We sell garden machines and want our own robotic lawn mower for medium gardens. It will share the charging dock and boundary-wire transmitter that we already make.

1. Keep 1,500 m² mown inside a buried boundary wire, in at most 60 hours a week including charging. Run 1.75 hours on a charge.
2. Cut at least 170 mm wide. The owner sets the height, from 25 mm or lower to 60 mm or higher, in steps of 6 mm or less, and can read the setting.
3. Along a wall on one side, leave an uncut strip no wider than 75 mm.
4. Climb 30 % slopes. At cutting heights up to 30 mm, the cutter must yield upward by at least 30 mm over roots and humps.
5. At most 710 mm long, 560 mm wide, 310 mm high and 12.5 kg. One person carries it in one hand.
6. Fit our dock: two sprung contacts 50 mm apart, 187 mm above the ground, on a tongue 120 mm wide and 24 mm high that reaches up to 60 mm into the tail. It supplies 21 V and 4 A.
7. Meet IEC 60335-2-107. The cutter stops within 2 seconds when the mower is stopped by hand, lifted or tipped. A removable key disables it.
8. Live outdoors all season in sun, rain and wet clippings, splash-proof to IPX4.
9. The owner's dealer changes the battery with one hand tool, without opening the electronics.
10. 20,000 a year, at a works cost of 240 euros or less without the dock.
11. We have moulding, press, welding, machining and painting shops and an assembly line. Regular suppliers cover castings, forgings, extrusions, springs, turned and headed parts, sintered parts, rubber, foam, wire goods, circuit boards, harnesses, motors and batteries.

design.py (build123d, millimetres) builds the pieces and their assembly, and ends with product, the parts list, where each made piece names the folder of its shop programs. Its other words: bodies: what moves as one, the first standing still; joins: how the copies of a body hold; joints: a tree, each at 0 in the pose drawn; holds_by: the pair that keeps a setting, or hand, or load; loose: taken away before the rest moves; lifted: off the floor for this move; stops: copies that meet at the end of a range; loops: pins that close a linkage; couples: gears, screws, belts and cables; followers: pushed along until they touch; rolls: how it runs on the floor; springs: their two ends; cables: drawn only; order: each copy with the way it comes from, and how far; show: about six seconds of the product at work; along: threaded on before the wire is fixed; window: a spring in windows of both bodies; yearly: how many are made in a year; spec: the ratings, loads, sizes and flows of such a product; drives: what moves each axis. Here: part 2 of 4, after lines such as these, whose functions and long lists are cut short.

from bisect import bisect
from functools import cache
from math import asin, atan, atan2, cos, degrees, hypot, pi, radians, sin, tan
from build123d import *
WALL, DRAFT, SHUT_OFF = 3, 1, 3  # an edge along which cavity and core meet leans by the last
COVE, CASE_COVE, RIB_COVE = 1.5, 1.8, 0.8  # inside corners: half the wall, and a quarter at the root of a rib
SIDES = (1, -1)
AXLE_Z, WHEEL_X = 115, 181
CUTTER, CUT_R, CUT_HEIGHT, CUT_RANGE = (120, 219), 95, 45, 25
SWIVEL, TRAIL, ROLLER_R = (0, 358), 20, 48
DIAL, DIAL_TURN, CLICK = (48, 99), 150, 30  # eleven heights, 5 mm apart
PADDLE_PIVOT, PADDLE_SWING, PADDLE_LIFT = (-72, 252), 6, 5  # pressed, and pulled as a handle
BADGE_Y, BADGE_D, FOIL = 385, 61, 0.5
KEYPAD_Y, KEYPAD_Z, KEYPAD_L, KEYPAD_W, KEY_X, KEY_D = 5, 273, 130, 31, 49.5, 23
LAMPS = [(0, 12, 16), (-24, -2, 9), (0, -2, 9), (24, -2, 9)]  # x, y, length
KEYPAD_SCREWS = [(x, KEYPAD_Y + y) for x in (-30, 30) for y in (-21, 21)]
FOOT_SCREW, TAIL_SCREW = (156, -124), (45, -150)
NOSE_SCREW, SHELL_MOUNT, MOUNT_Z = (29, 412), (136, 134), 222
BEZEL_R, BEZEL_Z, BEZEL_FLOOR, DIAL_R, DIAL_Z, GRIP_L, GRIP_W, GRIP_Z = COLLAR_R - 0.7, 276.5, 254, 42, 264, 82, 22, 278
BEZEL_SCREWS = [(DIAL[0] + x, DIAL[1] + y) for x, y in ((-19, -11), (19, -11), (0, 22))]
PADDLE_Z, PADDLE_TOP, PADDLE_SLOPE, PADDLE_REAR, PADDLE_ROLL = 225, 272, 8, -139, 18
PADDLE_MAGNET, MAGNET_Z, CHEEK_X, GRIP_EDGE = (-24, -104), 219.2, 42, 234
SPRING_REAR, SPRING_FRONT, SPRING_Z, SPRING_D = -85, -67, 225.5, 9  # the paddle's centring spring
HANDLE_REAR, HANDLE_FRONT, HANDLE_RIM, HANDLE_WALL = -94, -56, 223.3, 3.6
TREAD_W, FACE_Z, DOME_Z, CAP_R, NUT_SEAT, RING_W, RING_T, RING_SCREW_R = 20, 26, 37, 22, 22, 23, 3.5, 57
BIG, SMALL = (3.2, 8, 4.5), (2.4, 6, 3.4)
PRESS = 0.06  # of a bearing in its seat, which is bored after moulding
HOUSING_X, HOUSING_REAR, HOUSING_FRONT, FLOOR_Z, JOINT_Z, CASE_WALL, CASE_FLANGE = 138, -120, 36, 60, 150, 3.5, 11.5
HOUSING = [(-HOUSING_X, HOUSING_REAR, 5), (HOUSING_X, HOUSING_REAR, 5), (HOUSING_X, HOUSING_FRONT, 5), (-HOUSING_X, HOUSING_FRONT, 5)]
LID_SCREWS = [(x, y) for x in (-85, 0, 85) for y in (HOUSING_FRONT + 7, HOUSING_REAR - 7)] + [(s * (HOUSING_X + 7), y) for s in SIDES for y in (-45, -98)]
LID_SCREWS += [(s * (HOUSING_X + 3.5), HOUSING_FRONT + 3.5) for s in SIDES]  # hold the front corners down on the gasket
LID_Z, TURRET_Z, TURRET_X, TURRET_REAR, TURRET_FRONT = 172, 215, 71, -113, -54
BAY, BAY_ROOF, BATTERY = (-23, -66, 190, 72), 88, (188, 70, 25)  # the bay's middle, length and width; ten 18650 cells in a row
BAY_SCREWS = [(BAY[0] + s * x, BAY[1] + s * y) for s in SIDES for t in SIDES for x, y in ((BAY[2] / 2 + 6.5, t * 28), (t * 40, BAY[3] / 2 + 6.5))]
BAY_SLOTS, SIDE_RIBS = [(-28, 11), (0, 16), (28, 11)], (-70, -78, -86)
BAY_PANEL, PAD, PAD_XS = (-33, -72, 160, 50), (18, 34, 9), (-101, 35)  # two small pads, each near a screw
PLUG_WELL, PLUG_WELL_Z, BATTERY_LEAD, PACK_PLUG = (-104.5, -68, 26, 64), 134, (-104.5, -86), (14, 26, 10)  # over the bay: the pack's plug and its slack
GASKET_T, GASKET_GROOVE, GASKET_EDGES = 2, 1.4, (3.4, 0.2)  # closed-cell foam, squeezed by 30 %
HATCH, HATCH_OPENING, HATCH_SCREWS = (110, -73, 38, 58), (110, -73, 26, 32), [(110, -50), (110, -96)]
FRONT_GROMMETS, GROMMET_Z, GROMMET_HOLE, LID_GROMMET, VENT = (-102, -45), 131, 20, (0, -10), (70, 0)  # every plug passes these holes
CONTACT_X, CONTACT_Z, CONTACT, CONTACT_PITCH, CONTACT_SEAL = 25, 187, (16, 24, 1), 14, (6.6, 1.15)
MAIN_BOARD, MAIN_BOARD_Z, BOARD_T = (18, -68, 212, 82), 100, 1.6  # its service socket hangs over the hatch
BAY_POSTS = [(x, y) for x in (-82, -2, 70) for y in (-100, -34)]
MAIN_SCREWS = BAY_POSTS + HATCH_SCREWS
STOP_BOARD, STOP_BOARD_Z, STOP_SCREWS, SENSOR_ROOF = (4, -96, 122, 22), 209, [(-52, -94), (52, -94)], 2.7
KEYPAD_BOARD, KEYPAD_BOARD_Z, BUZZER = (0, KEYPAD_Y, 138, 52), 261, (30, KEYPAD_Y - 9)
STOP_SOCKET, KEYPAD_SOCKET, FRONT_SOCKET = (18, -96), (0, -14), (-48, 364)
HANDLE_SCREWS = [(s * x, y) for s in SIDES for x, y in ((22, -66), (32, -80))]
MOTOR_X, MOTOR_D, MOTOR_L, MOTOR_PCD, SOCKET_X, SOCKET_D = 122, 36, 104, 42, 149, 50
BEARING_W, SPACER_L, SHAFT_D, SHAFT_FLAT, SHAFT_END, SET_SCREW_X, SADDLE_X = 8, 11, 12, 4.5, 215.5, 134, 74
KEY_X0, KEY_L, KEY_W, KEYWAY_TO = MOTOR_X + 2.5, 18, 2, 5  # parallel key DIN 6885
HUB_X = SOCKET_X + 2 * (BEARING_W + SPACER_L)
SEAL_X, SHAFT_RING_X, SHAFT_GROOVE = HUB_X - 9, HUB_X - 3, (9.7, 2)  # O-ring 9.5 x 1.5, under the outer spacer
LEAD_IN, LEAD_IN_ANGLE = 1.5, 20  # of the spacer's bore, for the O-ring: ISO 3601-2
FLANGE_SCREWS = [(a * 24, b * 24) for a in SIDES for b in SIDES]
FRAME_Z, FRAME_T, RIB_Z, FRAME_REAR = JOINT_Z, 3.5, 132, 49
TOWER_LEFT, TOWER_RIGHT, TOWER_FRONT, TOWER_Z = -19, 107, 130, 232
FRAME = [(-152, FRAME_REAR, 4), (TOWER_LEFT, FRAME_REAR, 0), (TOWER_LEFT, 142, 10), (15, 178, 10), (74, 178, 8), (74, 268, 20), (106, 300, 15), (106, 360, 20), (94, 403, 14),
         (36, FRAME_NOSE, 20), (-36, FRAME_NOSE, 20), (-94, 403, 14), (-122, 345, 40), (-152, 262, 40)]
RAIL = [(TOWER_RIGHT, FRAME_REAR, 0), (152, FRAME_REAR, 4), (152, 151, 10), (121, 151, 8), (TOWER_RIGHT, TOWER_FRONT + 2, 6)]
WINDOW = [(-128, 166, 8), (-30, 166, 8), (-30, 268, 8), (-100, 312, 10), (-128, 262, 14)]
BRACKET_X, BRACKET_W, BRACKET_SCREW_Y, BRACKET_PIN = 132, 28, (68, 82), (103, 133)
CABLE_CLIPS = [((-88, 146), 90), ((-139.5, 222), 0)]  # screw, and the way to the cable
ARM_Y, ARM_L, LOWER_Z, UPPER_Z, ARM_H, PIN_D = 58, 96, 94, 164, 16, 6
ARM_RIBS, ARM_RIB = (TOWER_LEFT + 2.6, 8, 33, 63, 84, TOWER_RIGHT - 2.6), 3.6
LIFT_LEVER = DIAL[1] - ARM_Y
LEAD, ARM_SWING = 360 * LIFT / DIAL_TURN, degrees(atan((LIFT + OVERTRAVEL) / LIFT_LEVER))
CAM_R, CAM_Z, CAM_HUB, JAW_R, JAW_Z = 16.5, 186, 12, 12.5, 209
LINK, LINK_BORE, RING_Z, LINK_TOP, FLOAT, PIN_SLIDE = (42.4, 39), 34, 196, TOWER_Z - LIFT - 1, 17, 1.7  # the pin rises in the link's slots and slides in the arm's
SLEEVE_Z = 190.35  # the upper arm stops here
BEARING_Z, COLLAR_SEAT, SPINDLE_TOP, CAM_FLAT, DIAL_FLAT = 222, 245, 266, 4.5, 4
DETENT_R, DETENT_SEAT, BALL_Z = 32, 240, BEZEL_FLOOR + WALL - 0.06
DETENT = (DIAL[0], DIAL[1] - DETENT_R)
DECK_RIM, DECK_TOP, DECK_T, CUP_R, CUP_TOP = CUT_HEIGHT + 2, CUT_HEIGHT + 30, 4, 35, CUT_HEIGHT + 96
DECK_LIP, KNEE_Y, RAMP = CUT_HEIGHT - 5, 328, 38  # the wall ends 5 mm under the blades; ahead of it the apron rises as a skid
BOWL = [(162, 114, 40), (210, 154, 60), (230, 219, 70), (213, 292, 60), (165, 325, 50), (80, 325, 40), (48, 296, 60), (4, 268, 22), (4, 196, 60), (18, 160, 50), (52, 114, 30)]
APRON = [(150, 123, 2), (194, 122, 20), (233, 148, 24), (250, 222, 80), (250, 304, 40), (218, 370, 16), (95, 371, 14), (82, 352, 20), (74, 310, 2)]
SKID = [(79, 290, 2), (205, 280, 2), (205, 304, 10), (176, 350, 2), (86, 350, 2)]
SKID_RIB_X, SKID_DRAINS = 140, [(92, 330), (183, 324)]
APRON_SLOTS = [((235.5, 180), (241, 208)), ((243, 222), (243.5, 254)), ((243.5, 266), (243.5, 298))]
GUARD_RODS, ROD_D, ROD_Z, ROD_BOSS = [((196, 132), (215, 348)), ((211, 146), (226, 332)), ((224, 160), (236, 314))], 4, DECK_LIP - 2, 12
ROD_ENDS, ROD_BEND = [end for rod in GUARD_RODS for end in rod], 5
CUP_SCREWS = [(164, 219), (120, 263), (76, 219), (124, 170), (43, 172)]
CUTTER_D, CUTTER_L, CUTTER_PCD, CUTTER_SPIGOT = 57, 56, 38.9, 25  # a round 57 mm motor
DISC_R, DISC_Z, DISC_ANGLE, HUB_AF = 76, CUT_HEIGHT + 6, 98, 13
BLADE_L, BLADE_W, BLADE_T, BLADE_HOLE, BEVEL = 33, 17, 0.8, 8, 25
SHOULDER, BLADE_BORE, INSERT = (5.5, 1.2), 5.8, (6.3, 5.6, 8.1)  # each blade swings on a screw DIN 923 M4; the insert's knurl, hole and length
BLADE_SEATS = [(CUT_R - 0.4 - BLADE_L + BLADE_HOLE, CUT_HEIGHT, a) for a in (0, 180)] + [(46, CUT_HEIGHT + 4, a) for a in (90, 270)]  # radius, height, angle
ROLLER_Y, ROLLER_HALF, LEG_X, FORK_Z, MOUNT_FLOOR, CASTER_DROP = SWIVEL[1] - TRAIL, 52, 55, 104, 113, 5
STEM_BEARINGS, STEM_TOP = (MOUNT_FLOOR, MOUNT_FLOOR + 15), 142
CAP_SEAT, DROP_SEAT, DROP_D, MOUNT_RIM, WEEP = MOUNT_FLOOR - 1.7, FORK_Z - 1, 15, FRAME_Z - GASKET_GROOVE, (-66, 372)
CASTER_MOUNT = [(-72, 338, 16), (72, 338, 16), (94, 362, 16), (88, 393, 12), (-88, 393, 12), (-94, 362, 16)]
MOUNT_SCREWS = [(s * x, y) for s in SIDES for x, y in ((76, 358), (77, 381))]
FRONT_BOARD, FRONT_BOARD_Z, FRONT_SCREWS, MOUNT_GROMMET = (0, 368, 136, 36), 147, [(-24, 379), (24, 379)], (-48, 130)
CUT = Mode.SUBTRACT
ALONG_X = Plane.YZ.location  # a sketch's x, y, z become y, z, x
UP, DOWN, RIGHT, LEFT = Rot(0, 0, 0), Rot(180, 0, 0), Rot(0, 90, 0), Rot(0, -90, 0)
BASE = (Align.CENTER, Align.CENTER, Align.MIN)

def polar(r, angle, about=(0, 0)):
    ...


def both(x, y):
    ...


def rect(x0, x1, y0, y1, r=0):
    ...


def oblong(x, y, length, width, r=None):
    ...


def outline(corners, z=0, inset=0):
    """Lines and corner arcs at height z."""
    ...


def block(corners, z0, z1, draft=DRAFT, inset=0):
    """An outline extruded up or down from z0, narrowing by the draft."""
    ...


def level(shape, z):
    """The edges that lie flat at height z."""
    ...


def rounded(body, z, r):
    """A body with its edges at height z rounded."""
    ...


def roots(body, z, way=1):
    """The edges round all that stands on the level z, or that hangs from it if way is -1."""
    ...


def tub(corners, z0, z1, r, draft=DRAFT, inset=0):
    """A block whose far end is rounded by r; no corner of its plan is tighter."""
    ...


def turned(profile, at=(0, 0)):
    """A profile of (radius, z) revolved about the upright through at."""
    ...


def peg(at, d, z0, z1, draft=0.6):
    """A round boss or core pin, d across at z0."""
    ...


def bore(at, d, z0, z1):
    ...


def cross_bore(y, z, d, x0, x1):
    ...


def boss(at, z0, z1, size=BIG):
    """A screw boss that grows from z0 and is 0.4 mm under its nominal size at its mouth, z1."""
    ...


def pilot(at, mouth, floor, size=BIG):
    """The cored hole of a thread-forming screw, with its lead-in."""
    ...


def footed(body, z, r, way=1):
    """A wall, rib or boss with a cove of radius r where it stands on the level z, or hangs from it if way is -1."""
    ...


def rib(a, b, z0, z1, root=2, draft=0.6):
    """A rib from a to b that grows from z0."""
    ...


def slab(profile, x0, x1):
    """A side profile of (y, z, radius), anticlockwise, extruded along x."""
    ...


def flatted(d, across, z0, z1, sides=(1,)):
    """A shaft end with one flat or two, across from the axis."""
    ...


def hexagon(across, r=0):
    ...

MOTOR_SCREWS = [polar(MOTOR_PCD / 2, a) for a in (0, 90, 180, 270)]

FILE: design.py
SHAFT_START, KEYWAY_END, THREAD_X, RELIEF = MOTOR_X + 3, KEY_X0 + KEY_L + 0.5, WHEEL_X + NUT_SEAT - 1.5, (3.1, 2.5)
KEYWAY = rect(0, -KEYWAY_TO, -KEY_W / 2 - 0.02, KEY_W / 2 + 0.02)


def make_wheel_shaft():
    r = SHAFT_D / 2 - 0.005
    with BuildPart() as shaft:
        add(turned([(0, SHAFT_START), (7.5, SHAFT_START), (8, SHAFT_START + 0.5), (8, SOCKET_X), (r, SOCKET_X), (r, THREAD_X - 0.5), (r - 0.5, THREAD_X),
                    (RELIEF[0], THREAD_X), (RELIEF[0], THREAD_X + RELIEF[1]), (4, THREAD_X + RELIEF[1]), (4, SHAFT_END - 0.8), (3.2, SHAFT_END), (0, SHAFT_END)]))
        add(bore((0, 0), 8, SHAFT_START, SOCKET_X - 4), mode=CUT)  # the gearmotor's 8 mm shaft
        add(turned(rect(SHAFT_GROOVE[0] / 2, 8, SHAFT_RING_X - SHAFT_GROOVE[1] / 2, SHAFT_RING_X + SHAFT_GROOVE[1] / 2)), mode=CUT)
        add([block(rect(s * SHAFT_FLAT, s * 9, -9, 9), HUB_X - 0.5, THREAD_X, 0) for s in SIDES], mode=CUT)
        add([block(KEYWAY, SHAFT_START, KEYWAY_END, 0), cross_bore(0, KEYWAY_END, 3, -9, 0)], mode=CUT)  # the keyway runs out into a cross hole
        add(cross_bore(0, SET_SCREW_X, 4, 0, 9), mode=CUT)  # M4, which takes up the play
    return shaft.part


def tube(outside, inside, length):
    with BuildPart() as part:
        with BuildSketch():
            Circle(outside / 2)
            Circle(inside / 2, mode=CUT)
        extrude(amount=length)
    return part.part


SPACER_BORE = SHAFT_D + 0.1
SPACER_MOUTH = SPACER_BORE + 2 * LEAD_IN * tan(radians(LEAD_IN_ANGLE))


def make_spacer():
    """Both mouths lead the greased O-ring in, so it goes on either way round; tumbling rounds their edges."""
    with BuildPart() as spacer:
        add(tube(16, SPACER_BORE, SPACER_L))
        chamfer(spacer.edges().filter_by(GeomType.CIRCLE).group_by(SortBy.RADIUS)[-1], 0.4)
        add([peg((0, 0), SPACER_MOUTH, end, end + way * 2 * LEAD_IN, LEAD_IN_ANGLE) for end, way in ((0, 1), (SPACER_L, -1))], mode=CUT)
    return spacer.part


def make_gearmotor():
    back = MOTOR_X - MOTOR_L
    with BuildPart() as case:
        add(turned([(0, back), (15, back), (17.6, back + 2), (17.6, back + 50), (MOTOR_D / 2, back + 50), (MOTOR_D / 2, MOTOR_X - 3), (24.3, MOTOR_X - 3), (24.3, MOTOR_X), (11, MOTOR_X), (11, MOTOR_X + 2), (0, MOTOR_X + 2)]))
        add([bore((0, 0), 8.04, MOTOR_X - 16, MOTOR_X + 2)] + [bore(at, SMALL[2], MOTOR_X - 3, MOTOR_X) for at in MOTOR_SCREWS], mode=CUT)
    return case.part


def make_parallel_key():
    with BuildPart() as key:
        add(slab(oblong(0, KEY_X0 + KEY_L / 2, KEY_W, KEY_L), -2.8 - KEY_W, -2.8))
    return key.part


def make_gearmotor_output():
    with BuildPart() as output:
        add(bore((0, 0), 7.98, MOTOR_X - 16, MOTOR_X + 22))
        add(make_parallel_key(), mode=CUT)
    return output.part


# ---------------------------------------------------------------- rear housing

def socket_places():
    """The two wheel drives: their z runs outward along the axle."""
    return [Pos(0, 0, AXLE_Z) * turn for turn in (RIGHT, LEFT)]


def gasket_line(z, inset=0):
    return outline(HOUSING, z, inset - 0.6)


def housing_body(floor, inset, r):
    """The tub with its bevelled front edge, inset under the outer face, and rounded by r all round its floor."""
    plan = [(x, y, max(corner, inset + r + 1.8)) for x, y, corner in HOUSING]
    bevel = slab([(HOUSING_FRONT - 14 - inset * 1.4, FLOOR_Z), (60, FLOOR_Z), (60, FLOOR_Z + 74 - HOUSING_FRONT + inset * 1.4)], -150, 150)
    body = block(plan, JOINT_Z, floor, DRAFT, inset).cut(bevel)
    return body.fillet(r, {e for f in body.faces() if f.normal_at().Z < -0.5 for e in f.edges()})


def make_housing():
    inside, flange, bay, well = FLOOR_Z + CASE_WALL, JOINT_Z - 4, oblong(*BAY, 4), oblong(*PLUG_WELL, 3)
    lugs = [rect(s * (BRACKET_X - 17.5), s * (BRACKET_X + 17.5), 20, BRACKET_SCREW_Y[1] + 7, 4) for s in SIDES]
    with BuildPart() as housing:
        add(housing_body(FLOOR_Z, 0, WALL))
        add([block(HOUSING, JOINT_Z, flange, DRAFT, -CASE_FLANGE)] + [block(lug, JOINT_Z, flange, DRAFT, 0.3) for lug in lugs])
        fillet(roots(housing.part, flange, -1), CASE_COVE)
        add([boss(at, flange, JOINT_Z - 14) for at in LID_SCREWS] + [rib((s * (HOUSING_X - 3), y), (s * (HOUSING_X + 8), y), flange, FLOOR_Z + 30, 2.6, 0.52) for s in SIDES for y in SIDE_RIBS])
        for x in (s * (BRACKET_X - 15.8) for s in SIDES):
            add(slab([(30, JOINT_Z - 36), (86, flange), (30, flange)], x - 2, x + 2) & rib((x, 20), (x, 90), flange, 100, 2.6))
        for place in socket_places():
            add([place * peg((0, 0), 58.6, SOCKET_X, HOUSING_X - 2.5, -0.6)] + [place * boss(at, HOUSING_X - 2.5, SOCKET_X) for at in FLANGE_SCREWS]
                + [place * rib((u * 0.8, v * 0.8), (u, v), HOUSING_X - 2.5, SOCKET_X, 5) for u, v in FLANGE_SCREWS])
        add(housing_body(inside, CASE_WALL, CASE_COVE), mode=CUT)
        add(tub(bay, FLOOR_Z + 1, BAY_ROOF + CASE_WALL, CASE_COVE + CASE_WALL, DRAFT, -CASE_WALL))
        fillet(roots(housing.part, inside), CASE_COVE)
        add(tub(well, BAY_ROOF - 3, PLUG_WELL_Z + CASE_WALL, COVE, 0.6, -2.6))
        for x in (-SADDLE_X, SADDLE_X):  # saddles under the gearboxes
            add(rib((x, -28), (x, 20), inside - 1, MAIN_BOARD_Z - 1, 2.6).cut(cross_bore(0, AXLE_Z, MOTOR_D + 0.3, x - 3, x + 3)))
        add([boss(at, inside, FLOOR_Z + 15) for at in BAY_SCREWS] + [boss(at, inside, MAIN_BOARD_Z, SMALL) for at in HATCH_SCREWS] + [boss(at, BAY_ROOF + 1, MAIN_BOARD_Z, SMALL) for at in BAY_POSTS])
        add([tub(bay, FLOOR_Z, BAY_ROOF, CASE_COVE), tub(well, BAY_ROOF - 3, PLUG_WELL_Z, COVE, 0.6), bore(BATTERY_LEAD, GROMMET_HOLE, PLUG_WELL_Z, PLUG_WELL_Z + 4)], mode=CUT)
        add([block(oblong(*HATCH_OPENING, 4), FLOOR_Z, inside + 1), block(oblong(*HATCH_OPENING, 4), FLOOR_Z, FLOOR_Z + GASKET_GROOVE, DRAFT, -GASKET_EDGES[0] - 0.4)], mode=CUT)
        add(Solid.extrude(Face(gasket_line(JOINT_Z, -1.95), [gasket_line(JOINT_Z, 1.95)]), (0, 0, -2.3)), mode=CUT)
        for place in socket_places():
            add([place * peg((0, 0), SOCKET_D + 0.3, SOCKET_X, HOUSING_X - 6)] + [place * pilot(at, SOCKET_X, HOUSING_X - 1) for at in FLANGE_SCREWS], mode=CUT)
        add([pilot(at, JOINT_Z, JOINT_Z - 12) for at in LID_SCREWS] + [pilot(at, FLOOR_Z, FLOOR_Z + 13) for at in BAY_SCREWS] + [pilot(at, FLOOR_Z, FLOOR_Z + 9, SMALL) for at in HATCH_SCREWS]
            + [pilot(at, MAIN_BOARD_Z, BAY_ROOF + 2, SMALL) for at in MAIN_SCREWS] + [bore(at, BIG[2], flange, JOINT_Z) for at in BRACKET_SCREWS], mode=CUT)
        add([along_y(x, GROMMET_Z, GROMMET_HOLE, 25, 45) for x in FRONT_GROMMETS], mode=CUT)
    return housing.part


BRACKET_SCREWS = [(s * BRACKET_X, y) for s in SIDES for y in BRACKET_SCREW_Y]


def along_y(x, z, d, y0, y1):
    return Pos(x, 0, z) * Rot(-90, 0, 0) * bore((0, 0), d, y0, y1)


def contact_place(x):
    """On the turret's rear wall, z pointing at the dock."""
    return Pos(x, TURRET_REAR + (CONTACT_Z - LID_Z) * tan(radians(DRAFT)), CONTACT_Z) * Rot(90 - DRAFT, 0, 0)


CONTACT_HOLES = [(x, CONTACT_Z + s * CONTACT_PITCH / 2) for x in (-CONTACT_X, CONTACT_X) for s in SIDES]


def contact_hole(x, z):
    """A screw hole with the seat of its O-ring."""
    wall = TURRET_REAR + (z - LID_Z) * tan(radians(DRAFT))
    return along_y(x, z, SMALL[2], TURRET_REAR - 8, TURRET_REAR + 6).fuse(along_y(x, z, CONTACT_SEAL[0], TURRET_REAR - 8, wall + CONTACT_SEAL[1]))


def make_housing_lid():
    turret, roof = rect(-TURRET_X, TURRET_X, TURRET_REAR, TURRET_FRONT, 6), TURRET_Z - CASE_WALL
    with BuildPart() as lid:
        add([block(HOUSING, JOINT_Z, JOINT_Z + 3, DRAFT, -CASE_FLANGE), tub(HOUSING, JOINT_Z, LID_Z, CASE_WALL), tub(turret, LID_Z, TURRET_Z, WALL)])
        fillet(roots(lid.part, JOINT_Z + 3) + roots(lid.part, LID_Z), CASE_COVE)
        for s in SIDES:
            add(rib((s * (FOOT_SCREW[0] - 16), FOOT_SCREW[1] + 9), (s * FOOT_SCREW[0], FOOT_SCREW[1]), JOINT_Z, JOINT_Z + 3.6, 8))
            add(peg((s * FOOT_SCREW[0], FOOT_SCREW[1]), 8.4, JOINT_Z, JOINT_Z + 13))
        add([tub(HOUSING, JOINT_Z, LID_Z - CASE_WALL, CASE_COVE, DRAFT, CASE_WALL), tub(turret, LID_Z - CASE_WALL, roof, CASE_COVE, DRAFT, CASE_WALL - 0.05)], mode=CUT)
        add([rib((x, HOUSING_REAR + 2), (x, HOUSING_FRONT - 2), LID_Z - 2, LID_Z - 12) for x in (-95, 95)] + [rib((-HOUSING_X + 2, -30), (HOUSING_X - 2, -30), LID_Z - 2, LID_Z - 11)])
        add([boss(at, roof, TURRET_Z - 16) for at in HANDLE_SCREWS])
        add(block(oblong(*STOP_BOARD[:2], STOP_BOARD[2] + 1, STOP_BOARD[3] + 1, 2), roof - 1, TURRET_Z - SENSOR_ROOF), mode=CUT)  # the roof is thin over the Hall switches
        add([rib((x, TURRET_REAR + 2), (x, TURRET_REAR + 5.4), roof + 0.5, CONTACT_Z - 10, 2.4, 0.52) for at in (-CONTACT_X, CONTACT_X) for x in (at - 3.84, at + 3.84)])  # the nuts can't turn between them
        add([boss(at, TURRET_Z - 1, z, SMALL) for at in STOP_SCREWS for z in (STOP_BOARD_Z + BOARD_T, TURRET_Z + 4.5)])
        add([bore(at, BIG[2], JOINT_Z, JOINT_Z + 3) for at in LID_SCREWS] + [pilot(at, JOINT_Z, JOINT_Z + 11) for at in both(*FOOT_SCREW)] + [pilot(at, TURRET_Z, TURRET_Z - 14) for at in HANDLE_SCREWS]
            + [pilot(at, STOP_BOARD_Z + BOARD_T, TURRET_Z + 2.8, SMALL) for at in STOP_SCREWS] + [bore(LID_GROMMET, GROMMET_HOLE, LID_Z - 4, LID_Z), bore(VENT, 6, LID_Z - 4, LID_Z)], mode=CUT)
        add([contact_hole(*at) for at in CONTACT_HOLES], mode=CUT)
    return lid.part


def make_lid_gasket():
    line = gasket_line(JOINT_Z - 0.8)
    with BuildPart() as cord:
        with BuildSketch(Plane(line @ 0, z_dir=line % 0)):
            Circle(1.5)
        sweep(path=line)
    return cord.part


def make_contact():
    with BuildPart() as contact:
        with BuildSketch():
            RectangleRounded(*CONTACT[:2], 3)
            with GridLocations(0, CONTACT_PITCH, 1, 2):
                Circle(SMALL[2] / 2, mode=CUT)
        extrude(amount=CONTACT[2])
    return contact.part


def gasket_frame(opening, z0, z1, play=0):
    return Solid.extrude(Face(outline(oblong(*opening, 4), z0, -GASKET_EDGES[0] - play), [outline(oblong(*opening, 4), z0, play - GASKET_EDGES[1])]), (0, 0, z1 - z0))


def make_battery_cover():
    under, panel = FLOOR_Z - 3, oblong(*BAY_PANEL, 9)
    with BuildPart() as cover:
        add([block(oblong(*BAY[:2], BAY[2] + 24, BAY[3] + 24, 8), FLOOR_Z, under, 10), block(panel, under, under - 4, 35)])
        fillet(roots(cover.part, under, -1), COVE)
        add([rounded(block(panel, FLOOR_Z, under - 1.5, 35, 1.2), under - 1.5, COVE), gasket_frame(BAY, FLOOR_Z - GASKET_GROOVE, FLOOR_Z, 0.4)], mode=CUT)
        add([bore(at, BIG[2], under, FLOOR_Z) for at in BAY_SCREWS], mode=CUT)
        add([block(oblong(BAY[0] + x, BAY[1] - BAY[3] / 2 - 7, length, 3), under, under + 1, 5) for x, length in BAY_SLOTS], mode=CUT)
    return cover.part


def make_battery_gasket():
    with BuildPart() as gasket:
        add(gasket_frame(BAY, 0, GASKET_T))
    return gasket.part


def make_hatch_gasket():
    with BuildPart() as gasket:
        add(gasket_frame(HATCH_OPENING, 0, GASKET_T))
    return gasket.part


def make_battery_pad():
    with BuildPart() as pad:
        with BuildSketch():
            RectangleRounded(*PAD[:2], 4)
        extrude(amount=PAD[2])
    return pad.part


def make_hatch():
    under, plug = FLOOR_Z - 3, oblong(*HATCH[:2], HATCH_OPENING[2] - 0.6, HATCH_OPENING[3] - 0.6, 3.7)
    with BuildPart() as hatch:
        add([block(oblong(*HATCH, 4), FLOOR_Z, under, 10), block(plug, FLOOR_Z, FLOOR_Z + 4)])
        add(block(plug, FLOOR_Z + 4, FLOOR_Z, DRAFT, 1.8), mode=CUT)
        add([block(oblong(HATCH[0], HATCH[1] + y, 34, 1.6, 0), under, under + 0.8, 10) for y in (-15, 0, 15)] + [block(oblong(HATCH[0] + 8, HATCH[1], 6, 18, 1), under, under + 1.4, 10)], mode=CUT)
        add([bore(at, SMALL[2], under, FLOOR_Z) for at in HATCH_SCREWS], mode=CUT)
    return hatch.part


def make_battery():
    with BuildPart() as pack:
        Box(*BATTERY, align=BASE)
        fillet(pack.edges().filter_by(Axis.Y), 7)
        fillet(pack.faces().filter_by(Axis.Y).edges(), 2)
    return pack.part


def bare_board(board, screws, flipped=False):
    """A board about its own middle. A flipped one is fitted with its parts facing down, turned about x."""
    x, y, length, width = board
    with BuildPart() as pcb:
        with BuildSketch():
            RectangleRounded(length, width, 2)
            with Locations(*((u - x, y - v if flipped else v - y) for u, v in screws)):
                Circle(1.6, mode=CUT)
        extrude(amount=BOARD_T)
    return pcb.part


def make_main_board():
    return bare_board(MAIN_BOARD, MAIN_SCREWS)


def make_stop_board():
    return bare_board(STOP_BOARD, STOP_SCREWS)


def make_keypad_board():
    return bare_board(KEYPAD_BOARD, KEYPAD_SCREWS)


def make_front_board():
    return bare_board(FRONT_BOARD, FRONT_SCREWS, True)


def make_keypad_boot():
    """It is stretched over the board's edge and closes on the cable, and so shuts in the board's back. A spout under the buzzer lets out sound and dew"""
    plan, top, floor = oblong(*KEYPAD_BOARD, 2), KEYPAD_BOARD_Z + BOARD_T, KEYPAD_BOARD_Z - 11
    with BuildPart() as boot:
        add([block(plan, top + 1.2, KEYPAD_BOARD_Z - 1.4, DRAFT, -1.6), block(plan, KEYPAD_BOARD_Z, floor - 1.5, 2), *(peg(at, 8.8, floor - 1, floor - 7, 2) for at in (KEYPAD_SOCKET, BUZZER))])
        add([block(plan, KEYPAD_BOARD_Z, floor, 2, 1.5), block(plan, KEYPAD_BOARD_Z, top, 0), block(plan, top, top + 2, -15, 0.8), *(bore(at, 5.6, floor - 7, floor) for at in (KEYPAD_SOCKET, BUZZER))], mode=CUT)
    return boot.part


def make_key_mat():
    plan, top = oblong(0, KEYPAD_Y, KEYPAD_L + 3, KEYPAD_W + 3), KEYPAD_Z - 2.5
    with BuildPart() as mat:
        add(block(plan, KEYPAD_BOARD_Z + BOARD_T, top))
        add([peg(at, KEY_D, top, KEYPAD_Z + 1.1, 1) for at in both(KEY_X, KEYPAD_Y)] + [block(oblong(x, y, length, 6, 1.5), top, KEYPAD_Z + FOIL) for x, y, length in LAMPS])
        add([block(plan, KEYPAD_BOARD_Z + BOARD_T, top - 1.2, DRAFT, 2)] + [peg(at, KEY_D - 3, top - 2, KEYPAD_Z - 0.9, 1) for at in both(KEY_X, KEYPAD_Y)], mode=CUT)
        add([peg(at, 4.4, KEYPAD_Z, KEYPAD_BOARD_Z + BOARD_T + 5.2, 1) for at in both(KEY_X, KEYPAD_Y)])
        add(block(plan, top, top + 1, 15, 0.4).cut(block(plan, top, top + 1, -15, 1.7)))  # the lip that seals against the cover
    return mat.part


def make_handle():
    """The paddle's bracket. It ends well short of the paddle's rear wall, where the fingers go; the paddle's cheeks meet its front wall when pressed and its two blocks when pulled."""
    y, z = PADDLE_PIVOT
    floor, half = TURRET_Z + 3, CHEEK_X + 2.2
    with BuildPart() as handle:
        add(block(rect(-half, half, HANDLE_REAR - 0.4, HANDLE_FRONT + 0.2, 3), TURRET_Z, floor))
        add(rib((2 - half, HANDLE_FRONT - HANDLE_WALL / 2), (half - 2, HANDLE_FRONT - HANDLE_WALL / 2), floor, HANDLE_RIM, HANDLE_WALL + 0.04))
        for s in SIDES:
            x = s * (CHEEK_X - 0.3)
            cheek = [(HANDLE_REAR, floor), (y + 5.5, floor), (y + 5.1, z + 6, 4), (y - 7, z + 6, 5), (HANDLE_REAR + 0.2, PADDLE_Z + 7, 6)]
            add(slab(cheek, x - 3, x + 3) & rib((x, HANDLE_REAR - 5), (x, HANDLE_FRONT), floor, z + 8, 4))
            add(rib((s * (CHEEK_X - 9), HANDLE_REAR + HANDLE_WALL / 2), (x, HANDLE_REAR + HANDLE_WALL / 2), floor, PADDLE_Z + 3, HANDLE_WALL - 0.02))
        add(block(rect(-SPRING_D / 2 - 2.7, SPRING_D / 2 + 2.7, SPRING_REAR - 3, SPRING_FRONT + 2.7, 1), floor, SPRING_Z + SPRING_D / 2, 0.6))
        add([block(rect(-SPRING_D / 2 - 0.2, SPRING_D / 2 + 0.2, SPRING_REAR + 0.045, SPRING_FRONT - 0.045), SPRING_Z - SPRING_D / 2 - 0.1, PADDLE_Z + 6, -0.55),
             rib((0, SPRING_REAR - 4), (0, SPRING_FRONT + 4), floor, PADDLE_Z + 6, 3, -0.6)], mode=CUT)
        add([bore(at, BIG[2], TURRET_Z, floor) for at in HANDLE_SCREWS] + [cross_bore(y, z, 5, -50, 50)], mode=CUT)
    return handle.part


# ---------------------------------------------------------------- frame

def fence(corners, root):
    """A wall under the frame's plate, just inside this outline, with a cove on its inner side."""
    return block(corners, FRAME_Z + 1, RIB_Z, 0.6, 0.6).cut(tub(corners, RIB_Z, FRAME_Z, COVE, 0.6, root + 0.4))


def tower_body(grow, z):
    """It is open to the front and the rear, where its edges lean more than its walls."""
    lean = (z - FRAME_Z) * tan(radians(SHUT_OFF))
    side = [(FRAME_REAR, FRAME_Z), (TOWER_FRONT, FRAME_Z), (TOWER_FRONT - lean, z), (FRAME_REAR + lean, z)]
    return tower_walls(grow, z) & slab(side, -60, 150)


def tower_walls(grow, z):
    return rounded(block(rect(TOWER_LEFT - grow, TOWER_RIGHT + grow, 20, TOWER_FRONT + 9), FRAME_Z, z, 0.6), z, CASE_COVE + grow)


def mount_cone(at, grow):
    return peg(at, 19.5 + 2 * grow, FRAME_Z, MOUNT_Z - 5.5 + grow, 1)

def make_frame():
    top, root = FRAME_Z + FRAME_T, FRAME_Z + 1
    edge = [(-152, 117, 4), (TOWER_LEFT, 117, 4), *FRAME[2:]]
    with BuildPart() as frame:
        add([block(FRAME, FRAME_Z, top), block(RAIL, FRAME_Z, top)])
        add([fence(edge, 2.6), fence([(TOWER_RIGHT, 117, 4), (152, 117, 4), *RAIL[2:]], 2.4), footed(block(WINDOW, root, RIB_Z + 1, 0.6, -3), FRAME_Z, COVE, -1)])
        add([block(WINDOW, FRAME_Z, top, -DRAFT), block(WINDOW, FRAME_Z, RIB_Z + 1, -0.6, -0.6)], mode=CUT)
        ribs = [((x, 119), (x, 164)) for x in (-108, -66)] + [((-28, y), (73, y)) for y in (212, 256)] + [((22, 180), (22, 330))] + [((-71, 296), (99, 296)), ((-125, 330), (104, 330))]
        ribs += [((x, FRAME_REAR + 1), (x, 119)) for x in (-108, -66, TOWER_LEFT - 2.2)] + [((-108, 92), (TOWER_LEFT - 2, 92))] + [((x, 396), (x, 402 if abs(x) > 60 else 421)) for x in (-38, 38)]
        add([footed(rib(a, b, root, RIB_Z + 3, 2.2), FRAME_Z, RIB_COVE, -1) for a, b in ribs])
        for x in (s * (BRACKET_X + way * (BRACKET_W / 2 + 2)) for s in SIDES for way in SIDES):
            add(footed(rib((x, BRACKET_PIN[0] - 11), (x, 119), root, BRACKET_PIN[1] - 9, 3.4), FRAME_Z, RIB_COVE, -1))
        # The tower carries both arms and the spindle
        add(tower_body(4, TOWER_Z + 3))
        add(tower_walls(0, TOWER_Z), mode=CUT)
        add([rib((x, FRAME_REAR), (x, ARM_Y + 14), FRAME_Z, LOWER_Z - 10, 4) for x in (TOWER_LEFT - 2, TOWER_RIGHT + 2)])
        add([rib((TOWER_LEFT - 1, y), (TOWER_RIGHT + 1, y), TOWER_Z + 1, TOWER_Z - 24, 2.4) for y in (FRAME_REAR + 8, DIAL[1] + LINK[1] / 2 + 1.9)])
        add([footed(block(oblong(*DIAL, LINK[0] + 7, LINK[1] + 7, 8), TOWER_Z + 1, SLEEVE_Z, 0.6), TOWER_Z, COVE, -1), footed(peg(DIAL, 18, TOWER_Z + 1, COLLAR_SEAT), TOWER_Z + 3, COVE)] + [boss(at, TOWER_Z + 1, BEZEL_FLOOR) for at in BEZEL_SCREWS + [DETENT]])
        sleeve = block(oblong(*DIAL, LINK[0] + 1, LINK[1] + 1, 5.5), SLEEVE_Z, TOWER_Z, 0.52).cut(peg(DIAL, 17, BEARING_Z, TOWER_Z, -0.6))
        add([sleeve, peg(DIAL, 12.5, BEARING_Z, COLLAR_SEAT, 0.52)], mode=CUT)
        add([pilot(at, BEZEL_FLOOR, TOWER_Z + 3) for at in BEZEL_SCREWS] + [peg(DETENT, 4.4, BEZEL_FLOOR, DETENT_SEAT), peg(DETENT, 4.4, TOWER_Z, DETENT_SEAT - 2)], mode=CUT)
        add([footed(mount_cone(at, WALL), top, COVE) for at in both(*SHELL_MOUNT)] + [boss(at, top - 1, FRAME_Z + 16) for at in BRACKET_SCREWS])
        add([boss(at, root, FRONT_BOARD_Z, SMALL).fuse(boss(at, root, top + 4, SMALL)) for at in FRONT_SCREWS] + [boss(at, root, RIB_Z - 3) for at, _ in CABLE_CLIPS])
        add([mount_cone(at, 0).fuse(bore(at, 12, MOUNT_Z - 8, MOUNT_Z)) for at in both(*SHELL_MOUNT)], mode=CUT)
        add([pilot(at, FRAME_Z, FRAME_Z + 14.5) for at in BRACKET_SCREWS] + [pilot(at, FRONT_BOARD_Z, top + 2.5, SMALL) for at in FRONT_SCREWS] + [pilot(at, RIB_Z - 3, FRAME_Z) for at, _ in CABLE_CLIPS]
            + [bore(at, BIG[2], FRAME_Z, top) for at in MOUNT_SCREWS + both(*NOSE_SCREW)], mode=CUT)
        add([cross_bore(ARM_Y, z, PIN_D + 0.2, TOWER_LEFT - 6, TOWER_RIGHT + 6) for z in (LOWER_Z, UPPER_Z)] + [cross_bore(*BRACKET_PIN, PIN_D + 0.2, s * (BRACKET_X - 19), s * 160) for s in SIDES], mode=CUT)
    return frame.part


def make_bracket():
    top, plan = JOINT_Z - 4, rect(-BRACKET_W / 2, BRACKET_W / 2, FRAME_REAR - 3, BRACKET_PIN[0] + 11, 3)
    with BuildPart() as bracket:
        add(block(plan, top - 26, top))
        add(tub(plan, top - 26, top - 3, COVE, DRAFT, 2.6), mode=CUT)
        add([rib((-12, y), (12, y), top - 2, top - 22) for y in (BRACKET_SCREW_Y[0] - 9, BRACKET_SCREW_Y[1] + 9)])
        add([bore((0, y), BIG[2], top - 3, top) for y in BRACKET_SCREW_Y] + [cross_bore(*BRACKET_PIN, PIN_D + 0.2, -20, 20)], mode=CUT)
    return bracket.part


def make_shell_bush():
    with BuildPart() as bush:
        add(turned([(3.9, -10), (5.4, -10), (6, -9), (6, -3), (9, -3), (8.8, 0), (4, 0)]))
    return bush.part


def pin_profile(d, grip, groove):
    """The head stands on z = 0; an E-clip's groove follows the grip."""
    r, tip, end = d / 2, -grip - 3.5, -grip - (0.75 if groove < 7 else 0.95)
    return [(0, tip), (r - 0.5, tip), (r, tip + 0.5), (r, end), (groove / 2, end), (groove / 2, -grip), (r, -grip), (r, 0), (r + 2, 0), (r + 2, 1.8), (r + 1.6, 2.2), (0, 2.2)]


def headed_pin(d, grip, groove):
    with BuildPart() as pin:
        add(turned(pin_profile(d, grip, groove)))
    return pin.part


# Each pin: the x of its head and of its clip
REAR_PIN, FRONT_PIN, LIFT_PIN = (TOWER_LEFT - 4, TOWER_RIGHT + 4), (ARM_RIBS[2] - 2, ARM_RIBS[-1] + 2), (ARM_RIBS[0] - 2, ARM_RIBS[-1] + 2)
BRACKET_GRIP, AXLE_GRIP = BRACKET_W + 7.6, 2 * LEG_X + 4.2


def make_rear_arm_pin():
    return headed_pin(PIN_D, REAR_PIN[1] - REAR_PIN[0], 5)


def make_front_arm_pin():
    return headed_pin(PIN_D, FRONT_PIN[1] - FRONT_PIN[0], 5)


def make_lift_pin():
    return headed_pin(PIN_D, LIFT_PIN[1] - LIFT_PIN[0], 5)


def make_bracket_pin():
    return headed_pin(PIN_D, BRACKET_GRIP, 5)


PADDLE_PIN_X = CHEEK_X + 1.5
PADDLE_PIN = [(0, -2 * PADDLE_PIN_X), (2, -2 * PADDLE_PIN_X), (2.52, 1 - 2 * PADDLE_PIN_X), (2.52, 0), (3.5, 0), (3.5, 1.2), (3.1, 1.6), (0, 1.6)]


def make_paddle_pin():
    """Knurled under the head, where it is pressed into the handle."""
    with BuildPart() as pin:
        add(turned(PADDLE_PIN))
    return pin.part


def make_caster_axle():
    return headed_pin(8, AXLE_GRIP, 7)


# ---------------------------------------------------------------- deck lift

def arm_holes(x0, x1):
    return [*(cross_bore(y, 0, PIN_D + 0.2, x0, x1) for y in (0, ARM_L)), slab(oblong(LIFT_LEVER + PIN_SLIDE / 2, 0, PIN_D + 0.2 + PIN_SLIDE, PIN_D + 0.2, 3), x0, x1)]


def make_arm():
    """About its rear pin."""
    h, left, right, nose = ARM_H / 2, ARM_RIBS[0] - ARM_RIB / 2, ARM_RIBS[-1] + ARM_RIB / 2, ARM_L - 19
    knee, lug = LIFT_LEVER + 9, ARM_RIBS[2] - ARM_RIB / 2
    plan = [(left, -h, 1), (right, -h, 1), (right, nose, 1), (lug, nose, 1), (left, knee, 4)]
    windows = [rect(ARM_RIBS[2] + ARM_RIB / 2, ARM_RIBS[3] - ARM_RIB / 2, LIFT_LEVER - 18, LIFT_LEVER + 18, 2)]
    windows += [rect(DIAL[0] + s * LINK_BORE / 2, DIAL[0] + s * (LINK[0] / 2 + 0.8), LIFT_LEVER - 13, LIFT_LEVER + 17, 1.5) for s in SIDES]  # for the link's legs
    webs = [rib((x, 1 - h), (x, end), h - 1, 0.5 - h, 2.6) for x, end in ((ARM_RIBS[1], knee + 11), (ARM_RIBS[4], nose - 1))] + [rib((x, 1 - h), (x, nose - 1), h, 0.2 - h, ARM_RIB - 0.2) for x in ARM_RIBS[2:4]]
    webs += [rib((left + 1, y), (right - 1, y), h - 1, 1 - h) for y in (h + 1, LIFT_LEVER - 19.5)] + [rib((ARM_RIBS[2], LIFT_LEVER + 19.5), (right - 1, LIFT_LEVER + 19.5), h - 1, 1 - h)]
    with BuildPart() as arm:
        add(block(plan, h, -h, 0.6))
        add(tub(plan, -h, h - WALL, COVE, 0.6, 3.2), mode=CUT)
        for web in webs:
            add(footed(web, h - WALL, RIB_COVE, -1) & block(plan, h, -h, 0.6, 0.5))
        for x in (ARM_RIBS[2], ARM_RIBS[-1]):
            add(slab([(nose - 2.5, 0.1 - h), (ARM_L + 4, 0.1 - h), (ARM_L + h, 4 - h), (ARM_L + h + 0.3, h), (nose - 2.5, h)], x - 3, x + 3) & rib((x, 0), (x, ARM_L + 12), h, -h, ARM_RIB - 0.1))
        add([block(window, h, h - 4, -0.6) for window in windows], mode=CUT)
        add(arm_holes(left - 1, right + 1), mode=CUT)
    return arm.part


LINK_FOOT, LINK_PARTING = LOWER_Z - 9, JAW_Z - WALL / 2


def under_helix(z, r):
    """All within r that lies under one turn of the cam's helix, which passes the jaw at z."""
    height = LEAD * 179 / 180
    rails = [Pos(0, 0, z - height / 2) * Rot(0, 0, -179) * Edge.make_helix(LEAD, height, radius) for radius in (2, r)]
    return Solid.extrude(Face.make_surface_from_curves(*rails), (0, 0, -60))


def cam_gap():
    """Between the two ends of the flange."""
    return block(rect(-70, -1, -1.5, 1.5), JAW_Z - LEAD / 2 - WALL, TOWER_Z, -SHUT_OFF)


def make_lift_cam():
    """A sleeve with one turn of a flange. The deck's weight turns it with 165 N mm before friction; the detent holds 230."""
    top, hub = JAW_Z + LEAD / 2, CAM_Z + CAM_HUB
    flange = under_helix(JAW_Z, 20).cut(under_helix(JAW_Z - WALL, 22))
    with BuildPart() as cam:
        add(Rot(0, 0, 180) * peg((0, 0), 17.6, CAM_Z, top, -DRAFT) & under_helix(JAW_Z - 1, 20).fuse(bore((0, 0), 30, CAM_Z, top - LEAD - WALL)))
        add(Rot(0, 0, 180) * bore((0, 0), 2 * CAM_R, CAM_Z, top) & flange)
        add([cam_gap(), Rot(0, 0, 180) * peg((0, 0), 12.04, CAM_Z, top, -0.8).cut(block(rect(-12, -CAM_FLAT - 0.02, -12, 12), CAM_Z, hub, 0.52))], mode=CUT)
    return cam.part


def link_slot(x0, x1):
    return slab(oblong(0, LOWER_Z + FLOAT / 2, PIN_D + 0.2, PIN_D + 0.2 + FLOAT, 3), x0, x1)


def jaw_window(x1):
    """The room for the cam's flange, which leans as the helix does."""
    lean = degrees(atan(LEAD / (pi * (CAM_R + JAW_R))))
    window = block(oblong(0, 0, 7, WALL + 0.2, 0), JAW_R - 1, x1, -0.6)
    return Pos(0, 0, LINK_PARTING) * Rot(lean, 0, 0) * ALONG_X * window


def make_lift_link():
    """A ring on two legs, with a jaw on the cam's flange. The lift pin lies in the foot of its slots, and rises when the deck floats over a bump."""
    outside, inside, jaw = oblong(0, 0, *LINK, 5), oblong(0, 0, LINK_BORE, LINK_BORE, 3), rect(JAW_R, LINK_BORE / 2 + 1, -2.5, 2.5)
    side = [(-30, RING_Z), (-12, RING_Z, 3), (-8, LINK_FOOT, 6), (8, LINK_FOOT, 6), (12, RING_Z, 3), (30, RING_Z), (30, LINK_TOP), (-30, LINK_TOP)]
    with BuildPart() as link:
        add([block(outside, LINK_PARTING, z, 0.52) for z in (LINK_FOOT, LINK_TOP)])
        add([block(inside, LINK_PARTING, z, -0.52) for z in (LINK_FOOT, LINK_TOP)], mode=CUT)
        add(slab(side, -30, 30), mode=Mode.INTERSECT)
        add([block(jaw, LINK_PARTING, z, 0.6) for z in (LINK_PARTING - 5, LINK_TOP)])
        add([link_slot(-30, 30), jaw_window(30)], mode=CUT)
    return link.part


SPINDLE_END, SPINDLE_SHOULDER, COLLAR_D, SPINDLE_HOLE = CAM_Z, BEZEL_FLOOR - 0.4, 15.6, 14
SPINDLE_FLATS = [(CAM_FLAT, CAM_Z + CAM_HUB + 0.1, SPINDLE_END), (DIAL_FLAT, BEZEL_FLOOR + WALL + 3, SPINDLE_TOP)]  # from the axis, shoulder, end


def make_lift_spindle():
    """Knurled where the dial is pressed on; its two flats clock the pointer to the cam."""
    with BuildPart() as spindle:
        add(turned([(0, SPINDLE_END), (5, SPINDLE_END), (6, SPINDLE_END + 1), (6, COLLAR_SEAT), (COLLAR_D / 2, COLLAR_SEAT), (COLLAR_D / 2, SPINDLE_SHOULDER), (5, SPINDLE_SHOULDER),
                    (5, SPINDLE_TOP - 0.5), (4.5, SPINDLE_TOP), (0, SPINDLE_TOP)]))
        add(bore((0, 0), 5, SPINDLE_END, SPINDLE_END + SPINDLE_HOLE), mode=CUT)  # M5
        add([block(rect(x, 9, -9, 9), z0, z1, 0) for x, z0, z1 in SPINDLE_FLATS], mode=CUT)
    return spindle.part


# ---------------------------------------------------------------- deck and cutter

CUTTER_SCREWS = [polar(CUTTER_PCD / 2, a, CUTTER) for a in (45, 135, 225, 315)]


def apron_z(y, level=DECK_RIM):
    """The underside of the apron, which is flat at this level until it meets the ramp."""
    return max(level, DECK_LIP + (y - KNEE_Y) * tan(radians(RAMP)))


def over_apron(level, up=0):
    """All that lies more than up above that underside."""
    knee = KNEE_Y + (level - DECK_LIP) / tan(radians(RAMP))
    return ALONG_X * Solid.extrude(Face(outline([(60, level), (knee, level), (420, apron_z(420)), (420, 200), (60, 200)], -50, up)), (0, 0, 350))


def rod_top(at):
    return round(apron_z(at[1])) + ROD_BOSS


def make_deck():
    roof, foot = DECK_TOP - DECK_T, ROD_Z + ROD_BEND - 1.1  # each rod is seated on its bends
    tray = (block(SKID, DECK_RIM + 5, DECK_LIP, 10, 2) & over_apron(DECK_LIP, WALL)).cut(block(BOWL, DECK_RIM + 5, DECK_LIP, -DRAFT, 0.09))
    with BuildPart() as deck:
        add((block(APRON, DECK_RIM, DECK_TOP) & over_apron(DECK_RIM)).cut(over_apron(DECK_RIM, WALL)))
        add(block(SKID, DECK_RIM, DECK_LIP, 10) & over_apron(DECK_LIP))
        add(tray, mode=CUT)
        add(rounded(block(BOWL, DECK_RIM, DECK_TOP, 14), DECK_TOP, 1.5 * DECK_T))
        add(block(BOWL, DECK_RIM, DECK_LIP))
        add(rib((SKID_RIB_X, 310), (SKID_RIB_X, 365), DECK_LIP, DECK_TOP - 5, 2.8) & over_apron(DECK_LIP, 1))
        add([peg(at, 9, DECK_RIM, rod_top(at)) & over_apron(DECK_RIM, 1) for at in ROD_ENDS] + [peg(rear, 9, DECK_RIM, foot) for rear, _ in GUARD_RODS])
        add([rounded(block(BOWL, DECK_RIM, roof, 14, DECK_T), roof, DECK_T / 2), block(BOWL, DECK_RIM, DECK_LIP, -DRAFT, DECK_T)], mode=CUT)
        add([footed(turned([(r - 1.3, roof), (r - 1, roof - drop), (r + 1, roof - drop), (r + 1.3, roof)], CUTTER), roof, DECK_T / 4, -1) for r, drop in ((28, 9), (82, 6))])  # labyrinth, and the ring that turns the clippings
        add(turned([(24, DECK_TOP), (26.7, DECK_TOP), (26.7, DECK_TOP - 1.5), (24, DECK_TOP - 1.5)], CUTTER), mode=CUT)  # O-ring 48 x 2, under the motor's face
        add([bore(CUTTER, CUTTER_SPIGOT + 0.3, roof, DECK_TOP)] + [bore(at, BIG[2], roof, DECK_TOP) for at in CUTTER_SCREWS + CUP_SCREWS], mode=CUT)
        add([turned([(0, foot), (2.25, foot), (2.04, rod_top(at)), (0, rod_top(at))], at) for at in ROD_ENDS], mode=CUT)
        add([rib(a, b, DECK_RIM + WALL, DECK_RIM, 5) for a, b in APRON_SLOTS] + [peg(at, 4, DECK_LIP, DECK_RIM + WALL) for at in SKID_DRAINS], mode=CUT)
    return deck.part


def rod_path(k):
    """From the top of the rear leg; the front end slopes up like the ramp."""
    rear, front = GUARD_RODS[k]
    span, rise = (Vector(*front) - Vector(*rear)).length, apron_z(front[1] - 2.2) - 1.4 - ROD_Z
    return [(0, 0, rod_top(rear) + 4 - ROD_Z), (0, 0, 0), (span - rise / tan(radians(RAMP)), 0, 0), (span, 0, rise), (span, 0, rod_top(front) + 4 - ROD_Z)]


def guard_rod(k):
    corners = rod_path(k)
    with BuildPart() as rod:
        with BuildLine() as path:
            FilletPolyline(*corners, radius=ROD_BEND)
        with BuildSketch(Plane(corners[0])):
            Circle(ROD_D / 2)
        sweep(path=path.line)
    return rod.part


def make_long_guard_rod():
    return guard_rod(0)


def make_middle_guard_rod():
    return guard_rod(1)


def make_short_guard_rod():
    return guard_rod(2)


def make_motor_cup():
    base = [(32, 139, 4), (128, 139, 14), (173, 200, 20), (173, 240, 20), (137, 272, 16), (101, 272, 16), (32, 190, 12)]
    y, roof = ARM_Y + ARM_L, CUP_TOP - CASE_WALL
    post = rect(ARM_RIBS[2] + 2.1, ARM_RIBS[-1] - 2.1, y - 11, y + 11, 4)
    with BuildPart() as cup:
        add([block(base, DECK_TOP, DECK_TOP + 3), rounded(peg(CUTTER, 2 * CUP_R, DECK_TOP, CUP_TOP, 1), CUP_TOP, COVE + WALL), tub(post, DECK_TOP, UPPER_Z + 10, WALL - 0.5, 0.6)])
        fillet(roots(cup.part, DECK_TOP + 3), COVE)
        add([boss(at, DECK_TOP + 1, DECK_TOP + 13) for at in CUP_SCREWS])
        add([rounded(peg(CUTTER, 2 * (CUP_R - WALL), DECK_TOP, roof, 1), roof, COVE), tub(post, DECK_TOP, UPPER_Z + 7, COVE, 0.6, 3)], mode=CUT)
        add(turned([(33.5, DECK_TOP), (36.2, DECK_TOP), (36.2, DECK_TOP + 1.5), (33.5, DECK_TOP + 1.5)], CUTTER), mode=CUT)  # O-ring 67 x 2
        add([pilot(at, DECK_TOP, DECK_TOP + 11) for at in CUP_SCREWS] + [bore(CUTTER, GROMMET_HOLE, CUP_TOP - 4, CUP_TOP)] + [cross_bore(y, z, PIN_D + 0.2, 30, 110) for z in (LOWER_Z, UPPER_Z)], mode=CUT)
    return cup.part


SHAFT_SHOULDER = DECK_TOP - 6


def make_cutter_stator():
    top = DECK_TOP + CUTTER_L
    with BuildPart() as motor:
        add(turned([(0, DECK_TOP - 2), (CUTTER_SPIGOT / 2, DECK_TOP - 2), (CUTTER_SPIGOT / 2, DECK_TOP), (CUTTER_D / 2, DECK_TOP), (CUTTER_D / 2, top - 3), (CUTTER_D / 2 - 3, top), (0, top)]))
        add([bore((0, 0), 10.04, DECK_TOP - 2, top - 6)] + [bore((x - CUTTER[0], y - CUTTER[1]), 4, DECK_TOP, DECK_TOP + 9) for x, y in CUTTER_SCREWS], mode=CUT)
    return motor.part


def make_cutter_rotor():
    with BuildPart() as rotor:
        add([bore((0, 0), 10, SHAFT_SHOULDER, DECK_TOP + CUTTER_L - 6), flatted(7.96, 3.48, DISC_Z + 1, SHAFT_SHOULDER)])
        add(bore((0, 0), 5, DISC_Z + 1, DISC_Z + 14), mode=CUT)
    return rotor.part


def make_hub():
    seat = DISC_Z + 6
    with BuildPart() as hub:
        add(block(hexagon(HUB_AF), seat, DISC_Z + 0.4, 1))
        add(turned([(0, seat), (14, seat), (13.8, seat + 3), (7.6, seat + 3), (6.8, seat + 3.8), (6.5, SHAFT_SHOULDER), (0, SHAFT_SHOULDER)]))
        add(flatted(8, 3.5, DISC_Z, SHAFT_SHOULDER), mode=CUT)
    return hub.part


def insert_body(length):
    """An insert's knurl is drawn at the size of its hole, but for the first ring."""
    return turned([(0, 0), (INSERT[0] / 2, 0), (INSERT[0] / 2, 1), (INSERT[1] / 2, 1.4), (INSERT[1] / 2, length), (0, length)])


def make_disc():
    z = DISC_Z
    dish = [(0, z), (29, z), (37, z + 5), (55, z + 5), (61, z + 1), (DISC_R, z + 1)]
    pads = [(polar(r + 3, a), h + SHOULDER[1], 50 if r > 60 else 24) for r, h, a in BLADE_SEATS]
    with BuildPart() as disc:
        add(turned(dish + [(r - 0.1 * (r == DISC_R), h + 3) for r, h in reversed(dish)]))
        add([peg(at, d, h, z + 6, -5).cut(turned([(r, v + 1.5) for r, v in dish] + [(100, z + 2.5), (100, 90), (0, 90)])) & peg((0, 0), 2 * DISC_R - 0.6, z + 6, h - 1, 1) for at, h, d in pads])
        add([peg(at, d - 5.4, h + WALL, z + 12, -5) & peg((0, 0), 2 * DISC_R - 4, z + 12, h, 1) for at, h, d in pads], mode=CUT)
        add([peg((0, 0), 21, z + 1, z + 6, 1), turned([(31, z + 2.5), (33.4, z + 3.5), (33.1, z + 15), (31.3, z + 15)])])
        add([peg(polar(r, a), 11.5, h + SHOULDER[1] + 1, h + SHOULDER[1] + INSERT[2] + 0.5, 1) for r, h, a in BLADE_SEATS])
        add(block(hexagon(26), z, z + 0.8, 5).cut(block(hexagon(23), z, z + 0.8, -5)), mode=CUT)
        add([Rot(0, 0, s * a) * block(oblong(48, 0, 10, 9, 1), z + 5, z + 6, 5) for s in SIDES for a in (52, 128)], mode=CUT)
        for a in (45, 225):  # vanes that sweep the deck clean
            add(Rot(0, 0, a) * (slab([(37, z + 6.5), (55, z + 6.5), (61, z + 2.5), (74, z + 2.5), (73.5, z + 15), (37.5, z + 15)], -2, 2) & rib((0, 30), (0, 80), z, z + 17, 2.4)))
        add([block(hexagon(HUB_AF + 0.2), z + 6, z, 1)] + [Pos(*polar(r, a), h + SHOULDER[1]) * insert_body(INSERT[2] + 1) for r, h, a in BLADE_SEATS], mode=CUT)
    return disc.part


def make_blade():
    """About the hole that it swings by; it can be turned end for end."""
    with BuildPart() as blade:
        with BuildSketch():
            with Locations((BLADE_L / 2 - BLADE_HOLE, 0)):
                RectangleRounded(BLADE_L, BLADE_W, 0.6)
                with GridLocations(BLADE_L - 2 * BLADE_HOLE, 0, 2, 1):
                    Circle(BLADE_BORE / 2, mode=CUT)
        extrude(amount=BLADE_T)
        for s in SIDES:
            edge = [(s * BLADE_W / 2, 0), (s * (BLADE_W / 2 + 1), 0), (s * (BLADE_W / 2 + 1), 2), (s * (BLADE_W / 2 - 2 / tan(radians(BEVEL))), 2)]
            add(slab(edge[::s], -BLADE_L, BLADE_L), mode=CUT)
    return blade.part


# ---------------------------------------------------------------- caster

def make_caster_mount():
    (low, high), r = STEM_BEARINGS, 8 - PRESS / 2
    with BuildPart() as mount:
        add(block(CASTER_MOUNT, MOUNT_RIM, MOUNT_FLOOR))
        fillet(mount.edges().group_by(Axis.Z)[0], 3)
        add(tub(CASTER_MOUNT, MOUNT_RIM, MOUNT_FLOOR + CASE_WALL, CASE_COVE, DRAFT, CASE_WALL), mode=CUT)
        add([peg(SWIVEL, 22, MOUNT_FLOOR + 1, high + 5)] + [boss(at, MOUNT_FLOOR + 1, FRAME_Z) for at in MOUNT_SCREWS])
        add([rib(polar(9.5, a, SWIVEL), polar(reach, a, SWIVEL), MOUNT_FLOOR + 1, high + 2) for a, reach in ((90, 33), (270, 18.3), (0, 34), (180, 34))])
        add(turned([(0, low), (8.4, low), (r, low + 0.4), (r, low + 5), (7.1, low + 5), (7, high), (r, high), (r, high + 4.6), (8.4, high + 5), (0, high + 5)], SWIVEL), mode=CUT)  # two 688
        add([pilot(at, FRAME_Z, MOUNT_FLOOR + 3) for at in MOUNT_SCREWS] + [along_y(*MOUNT_GROMMET, GROMMET_HOLE, 330, 345)], mode=CUT)
        add([bore(at, 2, MOUNT_FLOOR, MOUNT_FLOOR + CASE_WALL) for at in both(*WEEP)], mode=CUT)  # a weep hole on each side of the middle rib
    return mount.part


def make_mount_gasket():
    """Self-adhesive, on the mount's rim; the mount's bosses limit its squeeze"""
    with BuildPart() as gasket:
        add(Solid.extrude(Face(outline(CASTER_MOUNT), [outline(CASTER_MOUNT, 0, CASE_WALL)]), (0, 0, GASKET_T)))
    return gasket.part


def make_dirt_cap():
    """It turns with the bearings' inner rings, seats the drop spring, and hangs over the fork's collar"""
    with BuildPart() as cap:
        add(turned([(4.05, CAP_SEAT), (10.7, CAP_SEAT), (10.8, FORK_Z + 4), (12.1, FORK_Z + 4), (12, MOUNT_FLOOR - 0.5), (5.3, MOUNT_FLOOR - 0.5), (5.2, MOUNT_FLOOR), (4.05, MOUNT_FLOOR)]))
        fillet(max(level(cap.part, CAP_SEAT), key=lambda e: e.length), RIB_COVE)
    return cap.part


STEM_FOOT, STEM_R = FORK_Z - 4, 3.96


def make_caster_fork():
    y, crown = ROLLER_Y, [(-LEG_X - 2, ROLLER_Y - 13, 2), (LEG_X + 2, ROLLER_Y - 13, 2), (LEG_X + 2, ROLLER_Y + 13, 2), (12, SWIVEL[1] + 13, 12), (-12, SWIVEL[1] + 13, 12), (-LEG_X - 2, ROLLER_Y + 13, 2)]
    with BuildPart() as fork:
        add(block(crown, FORK_Z + 3.5, FORK_Z - 6, 0.6))
        add(block(crown, FORK_Z - 6, FORK_Z, 0.6, 3), mode=CUT)
        for s in SIDES:
            leg = [(y - 9, ROLLER_R - 10, 7), (y + 9, ROLLER_R - 10, 7), (y + 12, FORK_Z + 1), (y - 12, FORK_Z + 1)]
            add(slab(leg, s * LEG_X - 4, s * LEG_X + 4) & rib((s * (LEG_X - 0.3), y - 20), (s * (LEG_X - 0.3), y + 20), FORK_Z + 1, 30, 4.4, 0.52))
            add(slab([(y - 2, ROLLER_R + 26), (y + 2, ROLLER_R + 26), (y + 2, FORK_Z + 1), (y - 2, FORK_Z + 1)], -60, 60)
                & Solid.make_loft([outline(rect(s * (LEG_X - 3), s * LEG_X, y - 0.8, y + 0.8), ROLLER_R + 26), outline(rect(s * 30, s * LEG_X, y - 1.3, y + 1.3), FORK_Z + 1)], True))
        add(turned([(0, STEM_FOOT), (10, STEM_FOOT), (10.2, FORK_Z + 3.5), (10.1, CAP_SEAT - 0.5), (7, CAP_SEAT - 0.5), (7, CAP_SEAT), (0, CAP_SEAT)], SWIVEL))
        add(turned([(6.35, DROP_SEAT), (DROP_D / 2 + 0.4, DROP_SEAT), (DROP_D / 2 + 0.55, CAP_SEAT), (6.15, CAP_SEAT)], SWIVEL), mode=CUT)  # the drop spring's well
        add([bore(SWIVEL, 2 * STEM_R - 0.08, STEM_FOOT, MOUNT_FLOOR), cross_bore(y, ROLLER_R, 8.2, -70, 70)], mode=CUT)
    return fork.part


STEM_CLIP = STEM_BEARINGS[1] + 5 + CASTER_DROP
STEM = [(0, STEM_FOOT - 2), (5.9, STEM_FOOT - 2), (5.9, STEM_FOOT), (STEM_R, STEM_FOOT), (STEM_R, STEM_CLIP), (3.5, STEM_CLIP), (3.5, STEM_CLIP + 0.95), (STEM_R, STEM_CLIP + 0.95),
        (STEM_R, STEM_TOP - 0.4), (STEM_R - 0.4, STEM_TOP), (2.05, STEM_TOP), (2.05, STEM_TOP - 3), (0, STEM_TOP - 3)]
